# High-temperature vacuum oven: product brief

**Who and why**
Heat-treatment shops and laboratories anneal, degas and sinter metal parts that air would spoil. They need a floor-standing vacuum oven that one trained person runs, one batch a shift.

**Work**
- Batch: 25 kg, in a free space of at least 400 mm each way
- Temperature: up to 800 °C, rising at 10 °C/min
- Vacuum: below 5 × 10⁻⁵ mbar, empty and cold
- Also runs in argon or nitrogen; chamber never above 10 kPa gauge
- No carbon or metal vapour on the parts

**Use**
- Loads from either long side; work rests 850 to 1,100 mm above the floor
- The loading door stays inside the footprint and moves with at most 60 N
- Touchable surfaces at most 60 °C
- Heating stops if a door opens or cooling water fails

**Room**
- At most 2,200 × 1,300 mm on the floor and 2,100 mm high, pumps included
- At most 1,200 kg dry; rolls into place

**Connections on site**
- 400 V three-phase, 32 A
- Water: 20 °C, 2 bar, up to 15 l/min, G1/2 in and out
- Argon or nitrogen at 2 bar and air at 5 bar, on 10 mm tube
- Pump exhaust: KF25

**Standard**
- EN 60204-1 for the electrical equipment

**Making**
- 25 ovens a year
- Maker: a vacuum-vessel and sheet-metal fabricator
- Tooling for this product is limited to jigs and simple patterns or dies; ovens are welded and fitted one at a time

The designer's answer:

## What the brief loads

Sizes are in mm. I design for 900 °C and 30 kg, to keep margin over 800 °C and 25 kg.

- **Vacuum on the door:** 0.101 MPa × 660 × 650 = 43 kN, inside the seal line.
- **Vacuum and water on the inner wall:** the water relief valve opens at 2.5 bar, so the wall can see 0.25 + 0.101 = 0.351 MPa.
- **Heat into the load:** 25 kg × 0.6 kJ/kg K × 10 K/min = 2.5 kW, plus the losses and the hot zone's own heat.

## Hot inside, cold outside

| Choice | Options | Outcome |
|---|---|---|
| Chamber | Heated retort | Its wall would carry vacuum at 900 °C, where stainless steel creeps at a few MPa |
| | **Cold box, heaters inside** | The wall stays near water temperature; only light parts get hot |
| Door | Hinged | Open at 90° it bars one long side. Folded right back it reaches 1,065 from the middle; 650 is allowed |
| | Lifting | To clear the mouth it must rise 655, which puts its top at 1,563 + 655 = 2,218, over the 2,100 limit |
| | **Sliding lengthwise** | Stays over its own cabinet and leaves both sides free |
| Heater | Nickel-chromium | Loses chromium vapour at the strip's temperature |
| | Graphite | Brings carbon to the parts |
| | **Molybdenum strip** | Clean in vacuum, but must never meet air when hot |

The chamber stands at one end of a cabinet 1,870 × 1,070. The door runs out over the other end. Pumps, water and switchgear fill the space below. This puts the hearth 985 above the floor.

## Building outward from the work

The work space is a 457 cube. Heater strips lie 248 from its middle on five faces; the door face is unheated. Five shields follow at a pitch of 5, then a cage of 2 mm sheet. The bolt ends make the hot zone 599 across, so it passes whole through a mouth of 620 × 610.

Each strip is 20 × 0.5 and about 2.7 m long, roughly 0.1 ohm when hot. It takes 16 V × 150 A = 2.4 kW; five give 12 kW. Low voltage limits the risk of arcing in thin gas. The strip radiates 2.4 kW from 0.107 m². At an emissivity of 0.2, facing work at 900 °C, it runs near 1,130 °C. That rules out nickel-chromium.

Five shields pass about 107 kW/m² × 0.11 / 6 × 1.6 m² = 3.1 kW. Two would pass 6.3 kW, over half the heating power. Slots and leads add to this, and I estimate 5 kW at 900 °C. The two inner shields are molybdenum, the outer three 310 stainless.

## A flat wall that holds vacuum and water

The box has an 8 inner wall, 10 of water and a 5 jacket. Stays 20 wide tie the two at a pitch of 200, leaving spans of 180. Wall stress is 0.351 × 180² / (2 × 8²) = 89 MPa, against a yield of about 170. Without stays, the same load over 670 would need about 19 of plate to stay under 138 MPa.

The jacket works harder. In a 195 square bay between seams and outside ribs it sees 0.31 × 0.25 × 195² / 5² = 118 MPa.

Water leaves from the middle of the roof, at its highest level. The roof stays are parted by 40 there, so every bay reaches the outlet.

## A door that meets its seal square

The 15 door plate alone would bow 1.2 under vacuum (0.044 × 0.101 × 650⁴ / (193,000 × 15³)). Four welded ribs, 15 × 25, stiffen it and divide its own water box.

The door rides on two size-20 rails, 630 apart, with four ball blocks. Its plate stands between the front and back blocks, so it doesn't tip. The rail seats and chamber pads stand 2 above the deck and are milled in one set-up after welding. Peelable shims under the chamber's feet take up the rest.

The seal is an 8 cord in a groove 6 deep: 25% squeeze, with metal as the stop. Four swing bolts with handwheels start the squeeze and hold the door during gas work. At 100 N on a 65 radius, a plain hub face would give about 6,500 / (1.6 + 2.1) = 1.8 kN. A needle thrust bearing removes most of the 2.1, so I expect about 3 kN.

With 600 of travel, 531 stays clear between the door's hot face and the flange. A rubber buffer under the deck ends the stroke.

## Pieces, materials and processes

At 25 a year, nearly everything is cut from stock and welded in jigs. Folds are straight, and faces that must align are machined after welding.

| Pieces | Material | Process and what it asks |
|---|---|---|
| Frame, rail bars, pads | Mild steel S235 | Sawn, welded; seats milled after welding |
| Skin, console | Steel DC01 | Laser-cut, folded, welded, powder-coated |
| Chamber walls, jackets, ribs | Stainless 304L | Laser-cut; slots for stay welds; halved ribs |
| Flange | 304L | Four sawn bars, butt-welded, milled as one |
| Stems, flanged stubs | 304L | Turned; seal faces cut in one chucking |
| Carriage plate | Aluminium 6061-T6 | Milled from plate |
| Handwheels | Cast iron | Sand-cast with draft; hub turned |
| Heater strips, hot shields, hearth | Molybdenum | Laser-cut; shields folded |
| Outer shields | Stainless 310 | Punched and lanced, so their tabs set the pitch |
| Heater posts, lead sleeves | Alumina | Pressed or extruded, fired |
| Power rods | Copper | Turned; PTFE and PEEK insulate them |

**Bought:** turbomolecular pump (300 l/s), two-stage vane pump, valves, gauges, rails, blocks, castors, transformer, thyristor unit, switchgear, touch panel, seals and fittings.

## Order of assembly

1. Weld the cabinet, mill its seats and coat it.
2. Weld the inner chamber and leak-test it. Add stays, jacket, ports and ribs. Finish the seal face and feet last.
3. Lower the chamber onto its shims.
4. Stack each heated wall on the bench, join the cage and slide it in through the mouth.
5. Insert the power conductors from behind, then screw the heaters to them from the front.
6. Run the door onto its rails, clamp it, shim the chamber parallel and tighten its bolts.
7. Fit pumps, gas, water, electrics and guards. Test interlocks, then pump down.

## Check against the brief

| Target | Verdict |
|---|---|
| 400 free each way | Met: 457 |
| 25 kg batch | Met with the load's middle between the hearth's posts: 300 N gives 300 × 410 / 4 / (457 × 5² / 6) = 16 MPa, and even soft molybdenum yields above 50 at 900 °C. The hearth lies loose, and 30 kg on its front or back edge balances with the 10.7 kg hearth at 30 × 228.5 / 40.7 = 168 from the middle. Posts at 160 would let it tip, so they stand at 190 |
| 800 °C, 10 °C/min | To be tested; 12 kW installed |
| 5 × 10⁻⁵ mbar | To be tested; about 130 l/s expected at the chamber |
| Argon or nitrogen, 10 kPa gauge at most | To be tested at full gas flow; relief opens at 5 kPa |
| One batch a shift | To be tested; cooling sets the time, as the door may open only below 60 °C. In vacuum, the load's 15 kJ/K alone, against 5 kW that falls with T⁴, takes 15 / (3 × 5) × 1,173⁴ × (1/333³ − 1/1,073³) = 49,700 s to 60 °C, or 14 h, so after heating the controller must shut the vacuum valves and fill the chamber with argon or nitrogen. The time in gas must still be measured |
| No carbon or metal vapour | No graphite or nickel-chromium heaters; to be tested on parts |
| Either-side loading, 850 to 1,100 high | Height met: 985. Missed for a heavy single piece, which needs the shelf named below |
| Door inside footprint | Met: fully open, the carriage's front edge is 683 − 600 = 83 inside the cabinet's end |
| Door push 60 N | To be tested with hoses fitted |
| Surfaces 60 °C | Missed inside, as the door can be opened hot; outside to be tested |
| Heating stops | Met: three door sensors and three flow switches; any of them drops the heater contactor |
| 2,200 × 1,300 × 2,100 | Met: 1,924 × 1,171 × 1,831; cable loops reach about 1,960 |
| 1,200 kg, rolls | Estimate 950; a tally of pieces comes nearer 1,080. To be weighed; four 500 kg castors |
| 32 A supply | Met: 23 A in the fullest phase |
| 15 l/min water | Met: set to 10, warming 17 K at 12 kW |
| Water, gas, air, exhaust connections | Met: G1/2, 10 tube, KF25 |
| EN 60204-1 | To be tested |

Weak spots I accept, save where a change is named:

- Nothing locks the door or the hand vent while the inside is hot. Venting early ruins the molybdenum, so it rests on the operator to wait until the inside is below 150 °C. Opening early can also burn: the door needs a lock that holds until the inside is below 60 °C, and the vent a valve that stays shut above 150 °C. The wait lengthens the batch. Where the lock holds the door, how it and the valve stay shut when the power fails, and their wiring have to be worked out.
- The unheated door face will make the front of the load cooler. A temperature survey must show by how much.
- The mouth's middle is 535 in from either side, so a heavy single piece is awkward to place. A removable shelf, level with the hearth, must carry it from the cabinet's side through the mouth to the hearth's edge, so that it is slid and not held; its supports have to be worked out.
- The turbo pump goes in before the transformer and its splash guard, and they crowd its way out.
- The roof's parted stays have 520 of weld on each line, against 580 elsewhere; the pressure test must cover them.

## Hot door, open vent, long reach

The model that follows still lacks the door lock, the vent's valve and the loading shelf. All three hold up release. So does cooling in gas, until the controller's program for it is written and tried; if the trial runs too long for a shift, a fan to move the gas has to be worked out.

design.py (build123d, millimetres) builds the pieces and their assembly, and ends with product, the parts list, where each made piece names the folder of its shop programs. Its other words: bodies: what moves as one, the first standing still; joins: how the copies of a body hold; joints: a tree, each at 0 in the pose drawn; stops: copies that meet at the end of a range; order: each copy with the way it comes from, and how far; show: about six seconds of the product at work; carries: the load of its use; yearly: how many are made in a year; spec: the ratings, loads, sizes and flows of such a product; drives: what moves each axis; tools: tool points with their payload; harnesses: wires and cables with their ends, holds and runs, cut to length. Part 1 of 12:

FILE: design.py
"""High-temperature vacuum oven, 90 litres, 900 C: a ribbed, water-jacketed box chamber on a cabinet, with a door that draws out on rails."""
import math
from itertools import pairwise

from build123d import *


X, Y, Z = Vector(1, 0, 0), Vector(0, 1, 0), Vector(0, 0, 1)
ORIGIN, SIDES, CUT = (0, 0, 0), (-1, 1), Mode.SUBTRACT


def corners(length, width):
    return [(a * length / 2, b * width / 2) for a in SIDES for b in SIDES]


# ---------------------------------------------------------------- standard sizes
CLEAR = {3: 3.4, 4: 4.5, 5: 5.5, 6: 6.6, 8: 9, 10: 11}
COARSE = {3: 0.5, 4: 0.7, 5: 0.8, 6: 1, 8: 1.25, 10: 1.5, 16: 2}
EDGE, DRILL_POINT = 0.5, math.tan(math.radians(20)) / 2  # a broken edge; the height of a 140 degree point, in diameters
CAP_HEAD = {3: (5.5, 2.5), 4: (7, 3), 5: (8.5, 4), 6: (10, 5), 8: (13, 6)}  # head, key
HEXAGON = {4: (7, 2.8, 3.2), 6: (10, 4, 5.2), 8: (13, 5.3, 6.8), 10: (16, 6.4, 8.4)}  # across flats, head, nut
WASHER = {4: (4.3, 9, 0.8), 10: (10.5, 20, 2)}
G18, G14, G12 = (9.73, 0.907), (13.16, 1.337), (20.96, 1.814)  # ISO 228 G1/8, G1/4 and G1/2: diameter, pitch
BONDED = {G14: (20.6, 13.7, 2), G12: (28.6, 21.5, 2.5)}  # bonded seals for these threads: outside, bore, thickness
CLINCH_D, CLINCH_HOLE, CLINCH_H, CLINCH_SHANK = {4: 7.9, 5: 8.7}, {4: 5.4, 5: 6.4}, 2, 0.9  # self-clinching nuts M4 and M5
RIVET_NUT_D, RIVET_NUT_L, RIVET_NUT_THREAD = 7, 11, 6  # blind rivet nut M5, as set
WELD_NUT, WELD_PILOT, WELD_HOLE = (4, 9, 3.5), (5.95, 0.65), 6  # DIN 929: thread, across flats, height; its pilot, across and high; the hole for that
FLOOR_NUT, FLOOR_PILOT, FLOOR_HOLE = (8, 14, 6.5), (10.45, 0.9), 10.5  # the same for M8
EARTH_NUT, EARTH_FLANGE = (6, 10, 6), (14.2, 1.1)  # DIN 6923: the same, and its flange across and thick
KF = {16: (30, 17.2, 20, 16, 18), 25: (40, 26.2, 28, 24, 28)}  # ISO 2861: flange, recess, tube, bore, O-ring bore
KF_RIM, KF_RECESS, KF_CONE, KF_CORD, RING_WEB, RING_LIP = 3, 2.5, math.tan(math.radians(15)), 5, 3.9, 2
KF_STUB, JAW_EAR_H, JAW_GAP = 20, 9, 0.5
ISO_D, ISO_T, ISO_BORE, ISO_TUBE, ISO_GROOVE, ISO_PCD, ISO_CORD = 130, 12, 102, 108, (115, 125, 2), 145, 5.3  # ISO 1609 DN100
PIPE_D, PIPE_WALL, PIPE_R = 10, 1, 30
LEG, SOCKET, NUT_AF = 26, 12, 19  # compression fittings: centre to mouth, depth of the tube, nut

# ---------------------------------------------------------------- cabinet
CAB_L, CAB_W, CAB_H, CORNER_R = 1870, 1070, 800, 50
FLOOR_GAP = 20  # the skirt hides the castors
SKIN, DECK_T, PAN_T, HEM = 2, 4, 3, 20
TOP = FLOOR_GAP + CAB_H
UNDER, SKIN_H = TOP - DECK_T, CAB_H - DECK_T
MID_X, WALL_Y = CAB_L / 2, CAB_W / 2
SIDE_L, END_L = CAB_L - 2 * CORNER_R, CAB_W - 2 * CORNER_R
# Welded frame of box tube
TUBE, TUBE_WALL, TUBE_R = 50, 3, 5
FRAME_Y = WALL_Y - SKIN - TUBE / 2
CASTOR_H, CASTOR_TOP, CASTOR_PITCH, CASTOR_PLATE, CASTOR_PLATE_T = 94, 6, 70, 140, 10
CASTORS = [(x, s * 445) for x in (135, CAB_L - 135) for s in SIDES]
BASE_Z = CASTOR_H + CASTOR_PLATE_T + TUBE / 2
PAN_Z, PAN_W = BASE_Z + TUBE / 2 + PAN_T, 2 * FRAME_Y - TUBE - 2
BEAM_Z, CROSS_Z = UNDER - TUBE / 2, UNDER - 1.5 * TUBE
POST_XS, HANGER_XS = (75, 875, CAB_L - 75), (475, 1660)
BASE_XS = (*POST_XS, 400, 1120, 1400)
BEARER_X, BEARER_Y, CRUSH_D = POST_XS[1] - TUBE / 2, 240, 20
BEARER_L = HANGER_XS[1] + TUBE / 2 - BEARER_X
BAR_X, BAR_L, BAR_W, BAR_THREAD = 24, 1006, 25, 14
# Rail bars and chamber pads stand through the deck, and are milled to one plane after welding
SEAT_H, KERB_H, SHIM_T = 2, 3, 1  # the seats over the deck; a rail's reference edge; the peelable shims that set the flange parallel to the door
SEAT_Z, PAD_T, SEAT_PLAY = TOP + SEAT_H, DECK_T + SEAT_H, 1
PARTITION_X, PARTITION_H, GROMMET_D = POST_XS[1] + TUBE / 2, CROSS_Z - PAN_Z, 60
GROMMETS, FEED_GLAND = [(180, 192), (-440, 192), (420, 192)], (378, 519)  # for the pumps, the utilities and the pump door's sensor; for the transformer
FAN, FAN_T, FAN_PITCH, FAN_INTAKE, FANS = 120, 38, 105, 114, [(300, 412), (1560, 400)]
# Service doors in the far side
HATCHES = [(500, 620, -1), (1310, 740, 1)]  # middle, width, side of the hinges
HATCH_Z, HATCH_H, HATCH_GAP, HATCH_SWING = 440, 540, 3, 120
GASKET_W, GASKET_T, GASKET_WALL, GASKET_SQUEEZE = 10, 6, 1.5, 1.5
HINGE_D, HINGE_L, HINGE_OUT, HINGE_DZ, LATCH_IN, LATCH_D = 12, 40, 8, 190, 50, 22
HINGE_SCREWS = [(16, -10), (16, 10), (-22, -25), (-22, 25)]  # in the panel, in the door
KEEPER_T, KEEPER_H, KEEPER_L, KEEPER_BACK, KEEPER_SENSOR = 3, 130, 44, 10, (22, 45)
LATCH_GRIP = HEM + KEEPER_T + 1  # the cam swings in clear of the keeper
SWITCH_CUT, SWITCH_PITCH, SWITCH_PLATE = 50, 62, 76
ISOLATOR_AT, GLAND_AT, GLAND_D = (140, 520), (140, 340), 32
SIDE_STOP_AT, RESET_AT, BUTTON_D, BUTTON_DEPTH, BUTTON_STROKE = (833, 738), (833, 660), 22, 42, 5  # beside the loading gap
STOP_AT, AIR_AT, BULKHEAD_D = (-380, 690), (440, 690), 16  # on the rear end, as y and z
SERVICE_AT, SERVICE_CUT, COVER_LAP = (-260, 465), (400, 330), 20  # the way to water valves, gas train, turbo pump, door sensor and console screw
PUMP_COVER_AT, PUMP_CUT, PUMP_VENTS_AT = (222, 405), (476, 470), (160, 330)  # the backing pump comes out through the rear end
# Console
CONSOLE_X, CONSOLE_Z, CONSOLE_L = 1262, TOP - 32, 672
CONSOLE_OUT, CONSOLE_KNEE, CONSOLE_CHIN, CONSOLE_H = 68, 325, 379, 399  # down from its top edge
WINDOW_L, WINDOW_H, WINDOW_R, WINDOW_DOWN, WELL = 590, 254, 16, 166, 20
CONSOLE_LEAN = math.atan2(CONSOLE_OUT - SKIN, CONSOLE_KNEE)
DISPLAY_EARS = [(s * (WINDOW_L / 2 + 16), v) for s in SIDES for v in (-90, 90)]
HOOK_ZS, HOOK_L, HOOK_H, HOOK_DROP, HOOK_PLAY = (-70, -310), 12, 14, 8, 0.7  # the console hangs on four hooks
CONSOLE_LOCK = (300, -355)  # and is locked by one screw from inside
CONSOLE_CUT, CONSOLE_CUT_Z, BOSS_D, BOSS_THREAD = (650, 310), 608, 10, 10

# ---------------------------------------------------------------- chamber
SHELL_W, SHELL_H, SHELL_L, FLANGE_T = 710, 700, 680, 70
RIB_H, RIB_T, RIB_PITCH, RIB_PLAY = 40, 5, 200, 0.2
SEAL_X, AXIS_Z = 943, SEAT_Z + SHIM_T + RIB_H + SHELL_H / 2
SHELL_X = SEAL_X + FLANGE_T
BACK_X, ROOF_Z = SHELL_X + SHELL_L, AXIS_Z + SHELL_H / 2
HOOP_XS = [SHELL_X + SHELL_L / 2 + k * RIB_PITCH for k in (-1, 0, 1)]
SPINE_YS = [k * RIB_PITCH for k in (-1, 0, 1)]
BELT_ZS = [15 + k * RIB_PITCH for k in (-1, 0, 1)]
# Double wall with water between, tied by stays under the ribs
JACKET_T, WATER_GAP, WALL_T, STAY_L, STAY_W, SEAM_L = 5, 10, 8, 600, 20, 580
STAY_GAP = 40  # the roof's stays are parted in the middle, so that all four bays drain to the outlet
ROOF_STAY_L, ROOF_STAY_Y = (STAY_L - STAY_GAP) / 2, (STAY_L + STAY_GAP) / 4
BOX_W, BOX_H, BOX_L = SHELL_W - 2 * (JACKET_T + WATER_GAP), SHELL_H - 2 * (JACKET_T + WATER_GAP), SHELL_L - JACKET_T - WATER_GAP
DOUBLE_T = JACKET_T + WATER_GAP + WALL_T
INNER_X = BACK_X - DOUBLE_T
MOUTH_W, MOUTH_H, CHANNEL_DEPTH = 620, 610, 25
SEAL_W, SEAL_H, SEAL_R, CORD = 660, 650, 40, 8
GROOVE_DEPTH, GROOVE_MOUTH, GROOVE_ROOT, GROOVE_END_R = 6, 7.6, 14.5, 3.4  # 60 degree dovetail, opened to its root at the corners
DOVETAIL = [(-GROOVE_MOUTH / 2, 0), (GROOVE_MOUTH / 2, 0), (GROOVE_ROOT / 2, GROOVE_DEPTH), (-GROOVE_ROOT / 2, GROOVE_DEPTH)]
FOOT, FOOT_T = 40, 20
SHACKLE_D, SHACKLE_Z = 16, 315  # the chamber is slung by these holes in its back ribs and by its two upper clevises
FEET = [(x + (RIB_T + FOOT) / 2, s * BEARER_Y) for s in SIDES for x in HOOP_XS[::2]]
# Stems on the roof: x, y, diameter, height
RELIEF_STEM, VENT_STEM, DIAL_STEM = (1255, -100, 28, 130), (1453, -18, 16, 125), (1450, -300, 24, 130)
RELIEF_BORE, VENT_BORE, DIAL_BORE, STEM_THREAD, NIPPLE_L, VENT_SEAL = 16, 8, 10, 16, 11, (11.5, 7, 2)
VENT_NIPPLE_L, VENT_SOCKET = 13, 13  # the valve stands on its copper washer, 2 clear of the stem's shoulder
VENT_KNOB_Z, LEVER_Z, DIAL_D, DIAL_Z = 36, 120, 76, 73
DIAL_FACE, DIAL_SWEEP, DIAL_STEPS, DIAL_ZERO, TICK = 21, 270, 16, 10, (5, 0.5, 0.2)  # a tick each 0.1 bar
# Gas manifold on the near side
GAS_XS, GAS_ZS, GAS_Y = (1187, 1453), (AXIS_Z - 259, AXIS_Z - 137), -450
FEED_X, FEED_Z = sum(GAS_XS) / 2, AXIS_Z - 191
RISER_X, RISER_Y = 1780, -215
# Gas train under the deck: check valve, flow controller, and last the vacuum-tight valve that shuts both off from the chamber
TRAIN_TOP, CHECK_L, MFC_L, MFC_AXIS, MFC_HOLES, SOLENOID_L, LINK_GAP = 610, 70, 124, 12.7, [(-9, -34.5), (9, 34.5)], 70, 20
SOLENOID_Z, MFC_Z = TRAIN_TOP - SOLENOID_L / 2, TRAIN_TOP - SOLENOID_L - LINK_GAP - MFC_L / 2
CHECK_Z, GAS_IN_Z = MFC_Z - MFC_L / 2 - LINK_GAP - CHECK_L / 2, 235
GAS_BRACKET_W, GAS_BRACKET_H, GAS_BRACKET_T, GAS_BRACKET_FOOT = 60, 360, 8, 70
GAS_BRACKET_SCREWS = [(RISER_X - 21, RISER_Y + MFC_AXIS + y) for y in (36, 56)]
# Pump header on the back wall; y and z of ports count from the chamber's axis
HEADER_D, HEADER_WALL, HEADER_Y, HEADER_Z, HEADER_END, CAP_H, CAP_R = 127, 3, -110, -255, 1856, 30, 25
TEST_X, TEST_Z, TEST_D, TEST_Y, TEST_L, CAP_THREAD = 1832, 20, 14, -222, 62, 11
DROP_X, DROP_Z = 1768, 700
PROBES, PROBE_X, PROBE_TIP, PROBE_D, PROBE_TAIL = [(-128, -43), (64, -43)], 1858, 1484, 4.5, 62
SENSOR_PORT, SENSOR_X = (55, -125), 1760
ROUGH_PORT = (1605, 95)  # x and y of the roughing port in the floor, behind the hot zone
WATER_IN, WATER_OUT, WATER_END_Z = (1085, 100), (1770, 320), 760  # x and y where the jacket's pipes pass the deck
# The water leaves at its highest level, from the middle of the roof. The pipe runs back through the hoops behind the middle rib, and across over the hood
OUTLET_AT, OUTLET_LIFT, OUTLET_BEHIND, OUTLET_FALL, HOOP_HOLE = (HOOP_XS[1] - 60, 20), 15, 15, 78, 12
OUTLET_D, OUTLET_H, OUTLET_BORE, OUTLET_DEPTH = 20, 26, 12, 26  # its boss
# Three plugged ports in the near jacket, for flushing it and for its pressure and helium tests: thread; the plug's collar, and its key
FLUSH_X, FLUSH_Z, FLUSH_PITCH, FLUSH_COLLAR_T, FLUSH_SHANK = 1651, 88, 21, 2, 6
JACKET_PLUGS = {"G1/4": (G14, 18, 6), "G1/8": (G18, 14, 5), "M5": ((5, COARSE[5]), 8, 2.5)}
BLEED_AT, BLEED_D, BLEED_H, BLEED_BORE, BLEED_THREAD = (HOOP_XS[2] + 25, SPINE_YS[2] + 25), 16, 11, 5, 8  # lets the air out of the jacket's roof

# ---------------------------------------------------------------- door, carriage and clamps
DOOR_T, PANEL_W, PANEL_H, PANEL_T, STROKE = 15, 550, 530, 42, 600
DOOR_X = SEAL_X - DOOR_T
PANEL_X = DOOR_X - PANEL_T
# The raised panel holds a water box: ribs tie the door plate to a jacket, which lies behind the dry cover
COVER_T, RIM_W, DOOR_RIB_T, DOOR_RIB_H, DOOR_RIB_YS, DOOR_SEAM_L = 5, 20, 15, 25, (-150, -50, 50, 150), 470
DOOR_RIB_HOLE, DOOR_RIB_HOLES_IN = 14, (15, 45)  # from each end of a rib
RIM_H, DOOR_RIB_L = PANEL_T - COVER_T, PANEL_H - 2 * RIM_W
RAIL_X, RAIL_Y, RAIL_L, RAIL_W, RAIL_H, RAIL_PITCH, RAIL_SEAT = 6, 315, 1020, 20, 17.5, 60, 9  # profile rail, size 20
RAIL_HOLES = [RAIL_PITCH / 2 + k * RAIL_PITCH for k in range(RAIL_L // RAIL_PITCH)]
BLOCK_L, BLOCK_W, BLOCK_H, BLOCK_HOLES, BLOCK_XS = 76, 44, 30, (36, 32), (722, 984)
CARRIAGE_X, CARRIAGE_W, CARRIAGE_T, CARRIAGE_Z = 683, 676, 20, SEAT_Z + BLOCK_H
TONGUE_X, TONGUE_T, SILL_YS = 1011, 9, (-220, 0, 220)  # the plate runs on under the door and flange
GUSSET_L, GUSSET_H, GUSSET_T, GUSSET_NOSE, GUSSET_FLAT = 200, 336, 15, 150, 12
GUSSET_Y, GUSSET_Z = (PANEL_W - GUSSET_T) / 2, CARRIAGE_Z + CARRIAGE_T
GUSSET_SCREWS = (55, 155)
GUSSET_HOLES, FAR_GUSSET_HOLES = [(10, z, 4) for z in (46, 180, 314)], [(53, 127, 8), (75, 73, 8)]  # from the door, up, diameter
DOOR_SPOTS = [(283, -331), (248, -331), (236, -309), (201, -309)]  # shallow holes low in the door's front
SPOT_D, SPOT_DEPTH = 5, 2.5
GUSSET_THREAD, SILL_THREAD = 18, 12
# Two water lances and a stop bar run back from the carriage under the chamber
LANCE_YS, LANCE_Z, LANCE_END, TAIL_Y, TAIL, TAIL_W, TAIL_X = (-72, -108), SEAT_Z + 16, 1570, -150, 16, 25, 950
DOOR_PIPE_X, DOOR_PIPE_TOPS = DOOR_X - RIM_H / 2, (-PANEL_H / 2 + RIM_W + 5, PANEL_H / 2 - RIM_W - 12)
DOOR_UNION_Z = (GUSSET_Z + AXIS_Z - PANEL_H / 2) / 2  # both nuts stand free between the carriage and the raised panel
BUFFER_X, BUFFER_D, BUFFER_L, BUFFER_SEAT = 985, 40, 40, 15  # stops the door from 0.5 m/s, 16 J, in 16 mm with 2 kN; the lances have room for twice that
STOP_L, STOP_W, STOP_H, GUIDE_X = 30, 30, 52, 1490
STOP_X = BUFFER_X + STROKE
TAIL_SCREWS, STOP_SCREWS, TAIL_SHIM = (15, 45), (8, 22), CARRIAGE_Z - LANCE_Z - TAIL / 2
GUIDE_HOLES, GUIDE_BORE, GUIDE_THREAD = [y - TAIL_Y - TAIL_W / 2 for y in LANCE_YS], PIPE_D + 0.2, 16
SLOT_XS, SLOT_YS, NOTCH_H = (925, 1630), (-175, -55), 29
BRACKET_L, BRACKET_H, BRACKET_T, SENSOR_GAP, SENSOR_HOLE = BEARER_Y - TUBE / 2 + TAIL_Y + BUFFER_D / 2, 40, 10, 2, 12.5
CLAMP_Y, CLAMP_Z, PIVOT_X, PIVOT_D = 386, 275, 975, 12
CLAMP_BASE, CLAMP_OUT = CLAMP_Y - SHELL_W / 2, 16
CLEVIS_FRONT, CLEVIS_BACK, CLEVIS_WEB, CLEVIS_H, CLEVIS_GAP, CLEVIS_R, LUG_H = 27, 25, 15, 52, 16.4, 10, 50
BOLT_D, BOLT_PITCH, BOLT_L, BOLT_THREAD, EYE_D, EYE_T = 16, 2, 72, 30, 28, CLEVIS_GAP - 0.2
SWING = 180 - math.degrees(math.asin(BOLT_D / 2 / math.hypot(CLEVIS_WEB, CLAMP_OUT)) + math.atan2(CLAMP_OUT, CLEVIS_WEB))  # the shank meets the web
WHEEL_D, WHEEL_RIM, WHEEL_Z, HUB_D, HUB_L, HUB_THREAD, SPOKE, UNDO = 130, (15, 19), 27, 33, 39, 28, (16, 11), 1080
# A needle thrust bearing under each wheel: 100 N at the rim clamps about 3 kN, and the thread still locks itself
THRUST_D, THRUST_T, THRUST_BORE, THRUST_GRIP, SPIGOT_Z, NECK_D, NECK_Z = 35, 8, 20, 0.02, 0.5, 28, 15
SPOKES, SPOKE_FILLET, HUB_BLEND, WHEEL_DRAFT = (0, 120, 240), 3, 300, math.tan(math.radians(2))

# ---------------------------------------------------------------- hot zone
# On each face u runs toward the back (on the back face, up), v across, and r outward from the middle of the work space.
WORK, ELEMENT_R, SHIELD_R, SHIELD_T, SHIELD_PITCH, SHIELDS, HOT_SHIELDS, CAGE_T = 457, 248, 262, 0.5, 5, 5, 2, 2
CAGE_R, CAGE_FRONT = SHIELD_R + SHIELDS * SHIELD_PITCH, 240
HOT_X = SHELL_X + CAGE_T + CAGE_FRONT
SHIELD_GAP = 4  # free at every edge of a pack, as its stainless shields heat up and grow before the cage does
SHIELD_US = (SHIELD_GAP - CAGE_FRONT, SHIELD_R - SHIELD_GAP)
SIDE_HALF, ROOF_HALF, BACK_HALF, PLUG_HALF = CAGE_R - SHIELD_GAP, SHIELD_R - SHIELD_GAP, CAGE_R - CLINCH_H - SHIELD_GAP, 295
TAB_W, TAB_L, TAB_PITCH, TAB_ROWS, TAB_SHIFT = 6, SHIELD_PITCH - SHIELD_T / 2, 148, 4, 8  # a stainless shield stands on lanced tabs
SHIELD_STEP = 3  # a molybdenum shield stands on its folded edges, so far inside those of the next
SPACER_D, SPACER_BORE, SHIELD_PIN_HEAD, SHIELD_PIN_STUD = 16, 8.4, 4, 8
CAGE_LAP, CAGE_SCREW_V, CAGE_SCREW_US, END_LAP, END_LAP_W, END_SCREW_IN, END_SCREW_V = 45, 255, (-200, 20, 240), 27, 370, 15, 100
STRIP_W, STRIP_T, LEG_PITCH, TURN_U, PAD_D = 20, 0.5, 64, 205, 28
OUTER_V = 2.5 * LEG_PITCH
SIDE_TAIL, BACK_TAIL, TAIL_END, LINK_POST_U = 222, 180, 13, 175  # the terminals on the outer legs; the post beside a corner link
POST_D, POST_COLLAR, POST_NOSE, POST_CAP_T = 8, 14, 7, 3
POST_PLAY = 0.3  # a hot post outgrows its bolt by 0.1, so the bolt is left this far off the cap, and locked by a second nut
PAD_HOLE, STRIP_GROWTH = POST_NOSE + 2, 4  # a hot strip grows away from its terminals, and slides on its posts
WALL_SLOT, PLUG_SLOT = (13, SPACER_BORE), (16, SPACER_BORE)
LINK_L, LINK_T, LINK_R = 100, 1, 6
HEARTH_T, HEARTH_POST_D, HEARTH_POSTS = 5, 16, [(u, v) for v in (-205, 205) for u in (-190, 190)]
HEARTH_STUD, HEARTH_PEG, SKID_THREAD, FLATS, FLATS_L, VENT_D = 14, 4, 16, 14, 10, 2
# Each hearth post seats on its skid by a spigot, with its shoulder clear of the cage's floor. The floor grows 2.3 at each post and slides on the skids,
# in slots that point at its middle, keep it centred and leave it 3.5; the shields grow 3.6 there, and have 5
HEARTH_SPIGOT, FLOOR_PLAY, FLOOR_SLOT, HEARTH_SLOT = 11, 0.5, (18, 12), (26, 21)
HEARTH_POST_H = CAGE_R - WORK / 2 - HEARTH_T
SKID_US, SKID_W, SKID_H = (-225, 285), 16, BOX_H / 2 - WALL_T - CAGE_R - CAGE_T
PLUG_POSTS = [(y, z) for y in (-200, 200) for z in (-200, 200)]
PLUG_PACK = (SHIELDS - 1) * SHIELD_PITCH + SHIELD_T
PLUG_X = HOT_X - ELEMENT_R - PLUG_PACK
PLUG_REACH, PLUG_POST_D, PLUG_STUD, PLUG_THREAD, PLUG_BORE = PLUG_X - SEAL_X, 16, 8, 9.5, 1.6
# Power feedthroughs, their guards and the cleats of their cables
LEAD_R, LEAD_D, LEAD_FLAT, LEAD_END = ELEMENT_R + STRIP_T, 12, 32, 1650
# An alumina tube covers each lead through the back shields and the cage. When hot, the shields rise 2.1 with the cage and grow 1.3% from their pin:
# their holes are cut low, and stay within 5.3 of the tubes' axes (6.5 is free) and within 2.7 of the probes' (3.75 is free)
LEAD_SLEEVE, SLEEVE_PLAY, LEAD_HOLE, PROBE_PASSAGE, PASSAGE_DROP = (17, 13), 1, 30, 12, 1.5
LEAD_U, LEAD_STUD, LEAD_THREAD, ROD_THREAD, LEAD_GAP, LEAD_NUT_T = SIDE_TAIL - 12, 20, 9, 15, 8, 4
POWER_PORTS = [(OUTER_V, -LEAD_R), (LEAD_R, -OUTER_V), (-OUTER_V, LEAD_R), (OUTER_V, BACK_TAIL), (-OUTER_V, BACK_TAIL)]
POWER_X, HOUSING_D, HOUSING_BORE, HOUSING_SEAT, SEAT_DEPTH = 1732, 30, 20, 22, 30  # the seat squeezes the cord of 4 by 25%
ROD_D, ROD_OUT, ROD_STUD, GLAND_ROOM, PRESS_FLANGE = 16, 26, 37, (-18, -12), 3  # the ring fills 74% of its gland
# The ring is slid onto the bare rod over a thin nose, which has the vent hole, and enters the housing with it: both lead-ins are cones of 15 degrees
ROD_NOSE, ROD_NOSE_L, ROD_CONE_L, HOUSING_MOUTH, HOUSING_CONE_L = 14, 19, 4, 24.4, 4.5
# The coupling nut clamps the rod's collar between two insulators. Flats key the collar to the pressure ring, and that ring to two horns
# of the housing, so that the terminal's 10 N m and the cable's pull end in the chamber's wall
HORN_H, HORN_GAP, COLLAR_D, COLLAR_T, COLLAR_FLATS, KEY_PLAY, KEY_SHORT = 5, 23, 22, 6, 17, 0.05, 0.5
COLLAR_Z = HORN_H + KEY_SHORT + PRESS_FLANGE
COLLAR_TOP = COLLAR_Z + COLLAR_T
NUT_FLOOR = COLLAR_TOP + PRESS_FLANGE
BUSH_END, NUT_THREAD, NUT_FLATS, NUT_ZS, NUT_RELIEF, HOUSING_THREAD = -50, (HOUSING_D, 1.5), 36, (-9, NUT_FLOOR + 4), HOUSING_D + 0.5, 12
# A water-cooled block on each rod takes the 60 W that its lead brings out of the hot zone and keeps the seal cool
COOLER_L, COOLER_YS, COOLER_T, COOLER_PITCH, COOLER_BORE, COOLER_CROSS, COOLER_THREAD = 40, (-26, 20), 15, 24, 5, -13, 8
LUG_PAD_D, LUG_PAD_H, LUG_WASHER = 22, 5, (20, 2)
GUARD_POST_D, GUARD_THREAD = 12, 13
GUARD_XS, GUARD_T, HOOD_YS, HOOD_ZS, TRUNK_Y = (BACK_X + 3, 1802), 1.5, (-195, 300), (140, 277), 115
HOOD_POSTS, TRUNK_POSTS = [(-70, 153), (255, 255)], [(275, 100), (275, -300)]
CABLE_HOLE, CABLE_HOLE_AT, CABLE_X = (52, 150), (1767, 207), 1783
CLEAT_L, CLEAT_W, CLEAT_H, CLEAT_SEAT, CLEAT_SCREWS, CLEAT_Y, CLEAT_Z = 150, 20, 12, 11.4, (-55, 55), 205, 60
CABLE_LANES, HOSE_LANE, HOSE_SEAT = [20 * k for k in range(-2, 3)], -67, 5.9

# ---------------------------------------------------------------- pumps and water
GATE_T, GATE_D, GATE_STROKE = 70, 165, 112
GATE_Z = DROP_Z - RING_WEB - GATE_T / 2
TURBO_Z, TURBO_D, TURBO_H, TURBO_PORT = GATE_Z - GATE_T / 2 - RING_WEB, 122, 195, 95
CLAW_H, CLAW_W = RING_WEB + ISO_T + 8, 18
SCREEN_WIRE, SCREEN_PITCH, SCREEN_WIRES = 0.6, 6, 15
MOUNT_D, MOUNT_H, PUMP_FEET, PUMP_BASE_T, PUMP_H = 30, 25, (130, 300), 8, 250
PUMP_INLET, PUMP_OUTLET, PUMP_SHAFT_Z, BELLOWS_L, ANGLE_LEG, POPPET_LIFT = 20, 160, 105, 120, 50, 8
STAGES, STATOR_D, ROTOR_D, STAGE_PORT = [(-5, 60), (75, 30)], 70, 60, (22, 121)  # of the vane pump: y and length; x and z of their ports
FORELINE_Z = PAN_Z + MOUNT_H + PUMP_H + RING_WEB + ANGLE_LEG
BELLOWS_Y = HEADER_Y + TURBO_PORT + RING_WEB
ANGLE_Y = BELLOWS_Y + BELLOWS_L + RING_WEB + ANGLE_LEG
# The roughing line takes the chamber to 10 Pa past the shut gate, so that the turbo pump can run on between batches
ROUGH_Z, ROUGH_RUN, ROUGH_BEND = FORELINE_Z + 2 * ANGLE_LEG + RING_WEB, Vector(ROUGH_PORT) - Vector(DROP_X, ANGLE_Y), 80
FOLD_D, FOLD_PITCH, FOLD_WALL, HOSE_CUFF = 35, 6, 0.3, 24  # corrugated hoses
COIL_D = 52
COIL_PLUG = (COIL_D / 2, 0, 60)
PUMP_MOUNTS = [(DROP_X + x, ANGLE_Y - PUMP_INLET + y) for x, y in corners(*PUMP_FEET)]
FILTER_PORT, EXHAUST_L = (55, 0, 100), 80
EXHAUST_AT = (ANGLE_Y - PUMP_INLET + PUMP_OUTLET, FORELINE_Z - ANGLE_LEG + FILTER_PORT[2])
BRANCH_PITCH = 45  # a flow switch's head sweeps a radius of 27.5 as it is screwed in, and clears its neighbour by 4.8
MANIFOLD, MANIFOLD_L, MANIFOLD_PORTS, MANIFOLD_SCREWS = 40, 150, [35 + k * BRANCH_PITCH for k in range(3)], [(-15, -15), (15, 15)]
END_PORT = (0, 0, -MANIFOLD_L)  # for the relief valve of the supply; plugged in the return
MANIFOLD_BORE, MANIFOLD_DEPTH, INLET_THREAD, BRANCH_THREAD, FIXING_THREAD = 14, MANIFOLD_L - 18, 18, 11.5, 11
PORT_D, PORT_H = 30, 6  # the sealing face of each G1/2 port stands through the panel and past the screws' heads
MANIFOLDS = [(-375, 250), (-445, 250)]  # supply, return
HOSE_LIFT, HOSE_TAB, ROD_HOSE = 7, 15, 6
DRAIN_Y = -290
BULKHEADS = [(RISER_Y, GAS_IN_Z), AIR_AT, (DRAIN_Y, GAS_IN_Z)]  # in the rear end: gas, air, and the relief valve's drain
FLOW_SWITCH_H, FLOW_TERMINALS = 50, (0, -19, 40)
PUSH_IN = {G18: (13, 6, 16), G14: (17, 9, 24)}  # hose fittings: across flats, thread, height
FLOOR_CLIPS = [(1570, -250), (1570, 20), (1620, -250), (1620, 120)]  # the jacket's hoses
HANGER_CLIPS = [y for y, _ in MANIFOLDS]  # the door's hoses

# ---------------------------------------------------------------- electrics
TRANSFORMER_AT, TRANSFORMER_FEET, TRANSFORMER_H, TRANSFORMER_STUDS = (1260, 330), (380, 160), 360, (-120, -60, 0, 60, 120)
TRANSFORMER_STUD_L, PRIMARY_AT, WINDING_SWITCHES_AT = 24, (-170, 73, 305), (-195, 20, 110)
# Each winding's live end is a stud in a second row; a bolted fuse (DIN 43653, size 00) leads from there to its cable's stud, which stands insulated
FUSED_STUDS, FUSE_PITCH, FUSE_BODY, FUSE_TAG_W, FUSE_TAG_T = (0, 1, 4), 78, (30, 48, 45), 26, 2
TRANSFORMER_BOLTS = [(TRANSFORMER_AT[0] + x, TRANSFORMER_AT[1] + y) for x, y in corners(*TRANSFORMER_FEET)]
SPLASH_L, SPLASH_H, SPLASH_T, SPLASH_Y, SPLASH_ROOF, SPLASH_FOOT = 440, 460, 3, 145, 295, 35
SPLASH_HOLES = [(x, -20) for x in (-190, 0, 190)]
SPLASH_SCREWS = [(TRANSFORMER_AT[0] + x, SPLASH_Y + y) for x, y in SPLASH_HOLES]
PLATE_L, PLATE_H, PLATE_T, PLATE_SCREWS, UPRIGHT_W, UPRIGHT_T = 570, 500, 3, (530, 470), 30, 10
DIN_U, DIN_L, DIN_VS, DIN_W, DIN_H, DIN_SCREWS = -90, 360, (175, 0, -175), 35, 7.5, (-100, 100)  # EN 60715 top-hat rail
DUCT_VS, DUCT_W, DUCT_H, DUCT_PITCH, FLOOR_DUCT = (88, -94), 40, 60, 25, (1260, GROMMETS[0][0])
FLOOR_DUCT_SCREWS = [(FLOOR_DUCT[0] + u, FLOOR_DUCT[1]) for u in DIN_SCREWS]
FLOOR_TIES = {  # along each loom: x, y, and the turn from along y
    "pump": [(575, 280, 0), *((x, FLOOR_DUCT[1], 90) for x in (780, 1030, 1480))], "fan": [(1530, 260, 0)], "hatch": [(790, 415, 90)], "chamber": [(676, 280, 0)],
    "utility": [*((480, y, 0) for y in (280, 0, -280)), *((x, GROMMETS[1][0], 90) for x in (720, 1000, 1260, 1590))], "network": [(515, 395, 90)],
    "windings": [(690, 405, 90)]}
TIE_SLOT, TIE_PITCH = (10, 4), 10  # a cable tie goes through two slots in the floor pan, round the bridge between them
SADDLE_H, PLATE_TIE = 6, (200, 242)
CABLE_BAR, CABLE_BAR_Y, PROBE_HOLE, PROBE_HOLE_AT = (20, 8), 55, 32, (1770, -5)
CABLE_RISERS = [(BEARER_X - CABLE_BAR[1], CABLE_BAR_Y), (HANGER_XS[1] + TUBE / 2, -468)]
BOND_L, BOND_FOOT, BOND_LUG = 16, (14, 3), 1.2  # weld studs M6 with a flange for the lug
DIN_UNITS = {  # rail, place along it, width, height, depth
    "Pump contactor": (0, -150, 45, 70, 75), "Pump starter": (0, -100, 45, 90, 90), "Main breaker": (0, -25, 72, 85, 70),
    "Fuse holder": (0, 75, 54, 82, 65), "Heater contactor": (0, 150, 55, 90, 100),
    "Control breaker": (1, -160, 36, 85, 70), "Power supply": (1, -100, 65, 90, 125), "Fuse module": (1, -30, 54, 80, 70), "Controller": (1, 55, 110, 90, 75),
    "Safety relay": (1, 125, 22.5, 90, 110), "Temperature limiter": (1, 157, 35, 90, 105), "Terminal strip": (2, 0, 340, 55, 45)}
TERMINALS, TERMINAL_PITCH, TERMINAL_MIDDLE, EARTH_TERMINAL = 55, 6, -1, -43
THYRISTOR_AT, THYRISTOR, THYRISTOR_SCREWS = (200, 110), (120, 190, 160), (80, 206)
BOARD_AT, BOARD, BOARD_LIFT, EARTH_AT = (195, -130), (100, 140, 1.6), 8, [(u, -228) for u in (225, 130, -218)]
BOARD_HOLES, BOARD_HOLE_D = [*corners(90, 130), (-45, -10)], 3.2
BOARD_BLOCK_X, BOARD_BLOCKS = -44, {"J1": (2, 50), "J2": (6, 20), "J3": (6, -38)}  # terminal blocks on its edge: poles, place


# ================================================================ features that the pieces share
def at(origin, up=Z, along=None):
    """A place: the piece's z points along up, and its x along along."""
    return Location(Plane(origin, x_dir=along or (Y if abs(up.X) > 0.9 else X), z_dir=up))


def block(xs, ys, zs, mode=Mode.ADD):
    with Locations((min(xs), min(ys), min(zs))):
        Box(*(max(s) - min(s) for s in (xs, ys, zs)), align=Align.MIN, mode=mode)


def span(size):
    return -size / 2, size / 2


def boss(d, start, way, length, mode=Mode.ADD):
    with Locations(at(start, way)):
        Cylinder(d / 2, length, align=(Align.CENTER, Align.CENTER, Align.MIN), mode=mode)


def drill(d, starts, way, depth):
    with Locations(*[at(start, way) for start in starts]):
        Cylinder(d / 2, depth, align=(Align.CENTER, Align.CENTER, Align.MIN), mode=CUT)


def hexagon(flats, start, way, length, mode=Mode.ADD):
    with BuildSketch() as section:
        RegularPolygon(flats / 2, 6, major_radius=False)
    extrude(at(start, way) * section.sketch, length, dir=way, mode=mode)


def outline(points):
    """A polygon; a third number chamfers that corner."""
    with BuildSketch() as section:
        with BuildLine():
            Polyline(*(p[:2] for p in points), close=True)
        make_face()
        for x, y, *edge in points:
            if edge:
                chamfer(section.vertices().sort_by_distance((x, y))[0], *edge)
    return section.sketch


def rounded(length, width, radius, wall=0):
    """A rectangle with round corners; with a wall, the frame that it leaves."""
    with BuildSketch() as section:
        RectangleRounded(length, width, radius)
        if wall:
            RectangleRounded(length - 2 * wall, width - 2 * wall, radius - wall, mode=CUT)
    return section.sketch


def turn(profile, start=ORIGIN, way=Z, mode=Mode.ADD):
    """Revolves a closed profile of (diameter, height) pairs; a third number chamfers that corner."""
    revolve(at(start, way) * (Plane.XZ * outline([(d / 2, *rest) for d, *rest in profile])), Axis(start, way), mode=mode)


def passage(d, starts, way, depth):
    """Blind holes with the point that the drill leaves."""
    for start in starts:
        turn([(0, 0), (d, 0), (d, depth), (0, depth + d * DRILL_POINT)], start, way, CUT)


def thread_size(size):
    return size if isinstance(size, tuple) else (size, COARSE[size])


def core_size(size):
    d, pitch = thread_size(size)
    return round(d - pitch, 1)


def stud(size, shoulder, tip):
    """The profile of an outside thread, from the relief at its shoulder to its chamfered tip."""
    d, pitch = thread_size(size)
    neck, start = round(d - 1.4 * pitch, 1), shoulder + math.copysign(math.ceil(3 * pitch) / 2, tip - shoulder)
    return [(neck, shoulder), (neck, start), (d, start), (d, tip, round(0.7 * pitch, 1))]


def socket(size, mouth, floor, bore=0, beyond=3, point=DRILL_POINT):
    """The profile of a tapped hole from its mouth inward: the thread, and the core hole that runs on for some pitches."""
    (d, pitch), core, way = thread_size(size), core_size(size), math.copysign(1, floor - mouth)
    bottom = floor + way * beyond * pitch
    return [(d, mouth), (d, floor), (core, floor), (core, bottom), (bore, bottom + way * (core - bore) * point)]


def tap(size, starts, way, depth, **hole):
    for start in starts:
        turn([(0, 0), *socket(size, 0, depth, **hole)], start, way, CUT)


def bent(points, t, radius=None):
    """The section of a folded sheet whose outside runs through the points, turning left."""
    outer = [Vector(p) for p in points]
    normals = [Z.cross(b - a).normalized() for a, b in pairwise(outer)]
    mitres = [normals[0], *((m + n) / (1 + m.dot(n)) for m, n in pairwise(normals)), normals[-1]]
    inner = [p + m * t for p, m in zip(outer, mitres)]
    with BuildSketch() as section:
        with BuildLine():
            FilletPolyline(*outer, radius=(radius or t) + t)
            FilletPolyline(*inner, radius=radius or t)
            Line(outer[0], inner[0])
            Line(outer[-1], inner[-1])
        make_face()
    return section.sketch


def channel(width, depth, t, radius=None):
    return bent([(-width / 2, depth), (-width / 2, 0), (width / 2, 0), (width / 2, depth)], t, radius)


def tray(length, width, depth, t, radius=None):
    """A sheet on z = 0 with four edges folded up and relieved corners."""
    relief = (radius or t) + 1.5 * t
    extrude(Plane.XZ * channel(length, depth, t, radius), width / 2 - relief, both=True)
    extrude(Plane.YZ * channel(width, depth, t, radius), length / 2 - relief, both=True)


def vents(columns, rows, length=60, width=6):
    with BuildSketch() as field:
        with GridLocations(length + 2 * width, 2.5 * width, columns, rows):
            SlotOverall(length, width)
    return field.sketch


def kf_flange(size, face, way):
    """The small flange of ISO 2861 on the end of a tube."""
    outside, recess, tube, bore, _ = KF[size]
    back = -KF_RIM - (outside - tube) / 2 * KF_CONE
    turn([(bore, 0), (outside, 0), (outside, -KF_RIM), (tube, back), (bore, back)], face, way)
    drill(recess, [face], -way, KF_RECESS)


def iso_flange(face, way):
    """ISO-K 100 with its claw groove."""
    inner, outer, deep = ISO_GROOVE
    turn([(ISO_BORE, 0), (ISO_D, 0), (ISO_D, -ISO_T), (outer, -ISO_T), (outer, deep - ISO_T), (inner, deep - ISO_T), (inner, -ISO_T), (ISO_BORE, -ISO_T)], face, way)


def plug_socket(d, mouth, way):
    """The socket of a round M8 or M12 connector, IEC 61076-2."""
    depth = {8: 7, 12: 9}[d]
    turn([(d - 3, 0), (d, 0), (d, depth), (d - 3, depth)], mouth, -way, CUT)


def plate(xs, ys, t, holes=(), windows=(), slots=()):
    """A flat piece on z = 0, with holes (x, y, d), and windows and slots (x, y, length, width). Slots point at its middle, so that it can grow when hot."""
    with BuildPart() as piece:
        with BuildSketch():
            with Locations((xs[0], ys[0])):
                Rectangle(xs[1] - xs[0], ys[1] - ys[0], align=Align.MIN)
            for x, y, d in holes:
                with Locations((x, y)):
                    Circle(d / 2, mode=CUT)
            for x, y, length, width in windows:
                with Locations((x, y)):
                    Rectangle(length, width, mode=CUT)
            for x, y, length, width in slots:
                with Locations((x, y)):
                    SlotOverall(length, width, rotation=math.degrees(math.atan2(y, x)), mode=CUT)
        extrude(amount=t)
    return piece.part


def turned(profile):
    with BuildPart() as piece:
        turn(profile)
    return piece.part


def sleeve(outside, bore, length, *edge):
    return turned([(bore, 0), (outside, 0), (outside, length, *edge), (bore, length, *edge)])


def o_ring(bore, cord):
    with BuildPart() as piece:
        Torus((bore + cord) / 2, cord / 2)
    return piece.part


def pipe(length):
    return sleeve(PIPE_D, PIPE_D - 2 * PIPE_WALL, length)


def pipe_between(centres):
    """The tube between two compression fittings so far apart."""
    return pipe(centres - 2 * (LEG - SOCKET))


def bent_pipe(*points):
    with BuildPart() as piece:
        with BuildLine() as path:
            FilletPolyline(*points, radius=PIPE_R)
        with BuildSketch(Plane(points[0], z_dir=Vector(points[1]) - Vector(points[0]))):
            Circle(PIPE_D / 2)
            Circle(PIPE_D / 2 - PIPE_WALL, mode=CUT)
        sweep(path=path.line)
    return piece.part


def box_tube(length, holes=()):
    with BuildPart() as piece:
        extrude(Plane.YZ * rounded(TUBE, TUBE, TUBE_R, TUBE_WALL), length, dir=X)
        if holes:
            drill(CRUSH_D + 0.2, [(x, 0, TUBE / 2) for x in holes], -Z, TUBE)
    return piece.part


def make_standard(name):
    """A screw, nut, washer or dowel to its standard."""
    kind, sizes = name.split()
    d, length = [*map(int, sizes.lstrip("M").split("x")), 0][:2]
    with BuildPart() as piece:
        if kind in ("ISO4762", "ISO7380", "ISO4017", "ISO4026"):
            turn([(0, 0), (d, 0), (d, 0.1 * d - length), (0.8 * d, -length), (0, -length)])
        if kind == "ISO4762":
            boss(CAP_HEAD[d][0], ORIGIN, Z, d)
            hexagon(CAP_HEAD[d][1], (0, 0, d), -Z, 0.55 * d, CUT)
        elif kind == "ISO7380":
            turn([(0, 0), (1.9 * d, 0), (1.9 * d, 0.08 * d), (1.6 * d, 0.3 * d), (0.8 * d, 0.55 * d), (0, 0.55 * d)])
            hexagon(0.6 * d, (0, 0, 0.55 * d), -Z, 0.3 * d, CUT)
        elif kind == "ISO4026":
            hexagon(d / 2, ORIGIN, -Z, 0.4 * d, CUT)
        elif kind == "ISO4017":
            hexagon(HEXAGON[d][0], ORIGIN, Z, HEXAGON[d][1])
        elif kind in ("ISO4032", "ISO4035", "ISO7040"):
            hexagon(HEXAGON[d][0], ORIGIN, Z, d / 2 if kind == "ISO4035" else HEXAGON[d][2])
            if kind == "ISO7040":
                boss(HEXAGON[d][0] - 1, (0, 0, HEXAGON[d][2]), Z, 0.3 * d)  # collar with the nylon insert
            drill(d, [ORIGIN], Z, 2 * d)
        elif kind == "ISO7089":
            bore, outside, t = WASHER[d]
            turn([(bore, 0), (outside, 0), (outside, t), (bore, t)])
        elif kind == "ISO2338":
            turn([(0, 0), (0.8 * d, 0), (d, 0.1 * d), (d, length - 0.1 * d), (0.8 * d, length), (0, length)])
    return piece.part


def lock_nut(d, flats, t):
    with BuildPart() as piece:
        hexagon(flats, ORIGIN, Z, t)
        drill(d, [ORIGIN], Z, t)
    return piece.part


# ================================================================ cabinet frame
def make_side_rail():
    return box_tube(SIDE_L)


def make_post():
    return box_tube(BEAM_Z - BASE_Z - TUBE)


def make_cross_member():
    return box_tube(2 * FRAME_Y - TUBE)


HANGER_HALF = FRAME_Y + TUBE / 2 - TUBE_R
HANGER_HOLES = [(HANGER_HALF + y, 0, -TUBE / 2) for y in (*(y - HOSE_TAB for y in HANGER_CLIPS), *(CLEAT_Y + y for y in CLEAT_SCREWS))]


def make_hanger():
    with BuildPart() as piece:
        add(box_tube(2 * HANGER_HALF))
        drill(RIVET_NUT_D, HANGER_HOLES, Z, TUBE_WALL)
    return piece.part


def make_bearer():
    return box_tube(BEARER_L, [x - BEARER_X for x, _ in FEET[:2]])


def make_middle_bearer():
    """Carries the deck beside the slot for the water lances."""
    return box_tube(HANGER_XS[1] - BEARER_X)


def make_crush_sleeve():
    return sleeve(CRUSH_D, CLEAR[10], TUBE)


BAR_HOLES, BAR_YS = [(RAIL_X + x - BAR_X, 0, PAD_T) for x in RAIL_HOLES], (-RAIL_W / 2, BAR_W - RAIL_W / 2)


def make_rail_bar():
    """The rail is pushed against the kerb as it is screwed down."""
    with BuildPart() as piece:
        block((0, BAR_L), BAR_YS, (-TUBE, PAD_T))
        block((0, BAR_L), (RAIL_W / 2, BAR_YS[1]), (PAD_T, PAD_T + KERB_H))
        tap(5, BAR_HOLES, -Z, BAR_THREAD)
    return piece.part


def make_chamber_pad():
    return plate(span(FOOT), span(FOOT), PAD_T, [(0, 0, CLEAR[10])])


def make_foot_shim():
    return plate(span(FOOT), span(FOOT), SHIM_T, [(0, 0, CLEAR[10])])


def make_castor_plate():
    return plate(span(CASTOR_PLATE), span(CASTOR_PLATE), CASTOR_PLATE_T, [(*p, 8) for p in corners(CASTOR_PITCH, CASTOR_PITCH)])


def make_castor():
    with BuildPart() as piece:
        extrude(rounded(90, 90, 10), -CASTOR_TOP)
        turn([(0, -CASTOR_TOP), (72, -CASTOR_TOP), (72, -22), (78, -30), (78, -62), (0, -62)])
        boss(50, (24, -14, 28 - CASTOR_H), Y, 28)
        turn([(0, -60), (16, -60), (16, 9 - CASTOR_H), (46, 7 - CASTOR_H), (46, -CASTOR_H), (0, -CASTOR_H)], (-24, 0, 0))
        hexagon(24, (-24, 0, 7 - CASTOR_H), Z, 11)  # a spanner reaches it under the skirt
        drill(CLEAR[8], [(*p, 0) for p in corners(CASTOR_PITCH, CASTOR_PITCH)], -Z, CASTOR_TOP)
    return piece.part


PAN_SCREWS = [*GAS_BRACKET_SCREWS, *SPLASH_SCREWS, *FLOOR_DUCT_SCREWS, *((x + HOSE_TAB, y) for x, y in FLOOR_CLIPS)]
FAN_SCREWS = [(x + a, y + b) for x, y in FANS for a, b in corners(FAN_PITCH, FAN_PITCH)]

def make_floor_pan():
    with BuildPart() as piece:
        block((CORNER_R, CAB_L - 20), span(PAN_W), (-PAN_T, 0))
        drill(FLOOR_HOLE, [(*p, 0) for p in PUMP_MOUNTS + TRANSFORMER_BOLTS], -Z, PAN_T)
        drill(CLINCH_HOLE[5], [(*p, 0) for p in PAN_SCREWS], -Z, PAN_T)
        with BuildSketch():
            with Locations(*[Pos(x, y) * Rot(0, 0, angle) for ties in FLOOR_TIES.values() for x, y, angle in ties]), GridLocations(TIE_PITCH, 0, 2, 1):
                SlotOverall(*TIE_SLOT, rotation=90)
            with Locations(*[(x + CABLE_BAR[1] / 2, y) for x, y in CABLE_RISERS]):
                Rectangle(CABLE_BAR[1] + RIB_PLAY, CABLE_BAR[0] + RIB_PLAY)
        extrude(amount=-PAN_T, mode=CUT)
        drill(FAN_INTAKE, [(*p, 0) for p in FANS], -Z, PAN_T)
        drill(CLINCH_HOLE[4], [(*p, 0) for p in FAN_SCREWS], -Z, PAN_T)
    return piece.part


def make_partition():
    return plate(span(PAN_W), (0, PARTITION_H), SKIN, [(y, z - PAN_Z, d) for places, d in ((GROMMETS, GROMMET_D), ([FEED_GLAND], GLAND_D + 0.5)) for y, z in places])


def make_grommet(hole=GROMMET_D, t=SKIN):
    bore, lip = hole - 8, hole + 4
    return turned([(bore, -2), (lip, -2, 1.5), (lip, 0), (hole, 0), (hole, t), (lip, t), (lip, t + 2, 1.5), (bore, t + 2)])


def make_cable_bar():
    return plate((0, BEARER_L), span(CABLE_BAR[0]), CABLE_BAR[1])


def make_cable_riser():
    """Its foot is let into the floor pan."""
    return plate((-PAN_T, PARTITION_H), span(CABLE_BAR[0]), CABLE_BAR[1])


def make_earth_nut():
    (d, flats, _), (outside, t) = EARTH_NUT, EARTH_FLANGE
    with BuildPart() as piece:
        add(lock_nut(*EARTH_NUT))
        turn([(d, 0), (outside, 0), (outside, t), (flats - 1, 2 * t), (d, 2 * t)])
    return piece.part


def make_bonding_stud():
    return turned([(0, 0), (BOND_FOOT[0], 0), BOND_FOOT, (6, BOND_FOOT[1]), (6, BOND_L, EDGE), (0, BOND_L)])


def make_upright():
    return plate(span(UPRIGHT_W), (0, UNDER - TUBE - PAN_Z), UPRIGHT_T, [(0, HATCH_Z + s * PLATE_SCREWS[1] / 2 - PAN_Z, 6) for s in SIDES])


def bearer_bracket(hole, t):
    return plate((BUFFER_D / 2 - BRACKET_L, BUFFER_D / 2), span(BRACKET_H), t, [(0, 0, hole)])


def make_buffer_bracket():
    return bearer_bracket(8, BUFFER_SEAT)


def make_sensor_bracket():
    return bearer_bracket(SENSOR_HOLE, BRACKET_T)


def make_buffer():
    return turned([(0, -BUFFER_SEAT), (8, -BUFFER_SEAT), (8, 0), (BUFFER_D, 0), (BUFFER_D, BUFFER_L - 3), (BUFFER_D - 6, BUFFER_L), (0, BUFFER_L)])


def make_door_sensor():
    return turned([(0, 0), (12, 0), (12, -42), (10, -42), (10, -50), (0, -50)])


def make_sensor_nut():
    return lock_nut(12, 17, 4)


# ================================================================ cabinet skin
def make_deck():
    with BuildPart() as piece:
        extrude(Pos(MID_X, 0) * rounded(CAB_L, CAB_W, CORNER_R), -DECK_T)
        extrude(Pos(sum(SLOT_XS) / 2, sum(SLOT_YS) / 2) * rounded(SLOT_XS[1] - SLOT_XS[0], SLOT_YS[1] - SLOT_YS[0], 8), -DECK_T, mode=CUT)
        extrude(Pos(*CABLE_HOLE_AT) * rounded(*CABLE_HOLE, 15), -DECK_T, mode=CUT)
        with BuildSketch():
            with Locations(*[(BAR_X + BAR_L / 2, s * RAIL_Y + sum(BAR_YS) / 2) for s in SIDES]):
                Rectangle(BAR_L + 2 * SEAT_PLAY, BAR_W + 2 * SEAT_PLAY)
            with Locations(*FEET):
                Rectangle(FOOT + 2 * SEAT_PLAY, FOOT + 2 * SEAT_PLAY)
        extrude(amount=-DECK_T, mode=CUT)
        drill(ISO_D + 6, [(DROP_X, HEADER_Y, 0)], -Z, DECK_T)
        drill(KF[25][0] + 6, [(*ROUGH_PORT, 0)], -Z, DECK_T)
        drill(PROBE_HOLE, [(*PROBE_HOLE_AT, 0)], -Z, DECK_T)
        drill(PIPE_D + 6, [(RISER_X, RISER_Y, 0), (*WATER_IN, 0), (*WATER_OUT, 0)], -Z, DECK_T)
    return piece.part


def make_corner():
    with BuildPart() as piece:
        with BuildSketch():
            Circle(CORNER_R)
            Circle(CORNER_R - SKIN, mode=CUT)
            Rectangle(CORNER_R, CORNER_R, align=Align.MIN, mode=Mode.INTERSECT)
        extrude(amount=SKIN_H)
    return piece.part


def skin(length):
    """A panel with its outside on z = 0, y up from the floor, and its lower edge folded in."""
    extrude(Plane.YZ * bent([(UNDER, 0), (FLOOR_GAP, 0), (FLOOR_GAP, -HEM)], SKIN), length / 2, both=True)


def switch_cutout(x, y):
    extrude(Pos(x, y) * rounded(SWITCH_CUT, SWITCH_CUT, 2), -SKIN, mode=CUT)
    drill(CLINCH_HOLE[4], [(x + a, y + b, 0) for a, b in corners(SWITCH_PITCH, SWITCH_PITCH)], -Z, SKIN)


def make_near_panel():
    with BuildPart() as piece:
        skin(SIDE_L)
        extrude(Pos(CONSOLE_X - MID_X, CONSOLE_CUT_Z) * rounded(*CONSOLE_CUT, 5), -SKIN, mode=CUT)
        with BuildSketch():
            with Locations(*[(CONSOLE_X - MID_X + x, CONSOLE_Z + z) for x in span(CONSOLE_L - SKIN) for z in HOOK_ZS]):
                Rectangle(SKIN + 2 * HOOK_PLAY, HOOK_H + HOOK_DROP + 2 * HOOK_PLAY, align=(Align.CENTER, Align.MIN))
        extrude(amount=-SKIN, mode=CUT)
        drill(CLEAR[5] + HOOK_PLAY, [(CONSOLE_X - MID_X + CONSOLE_LOCK[0], CONSOLE_Z + CONSOLE_LOCK[1], 0)], -Z, SKIN)
    return piece.part
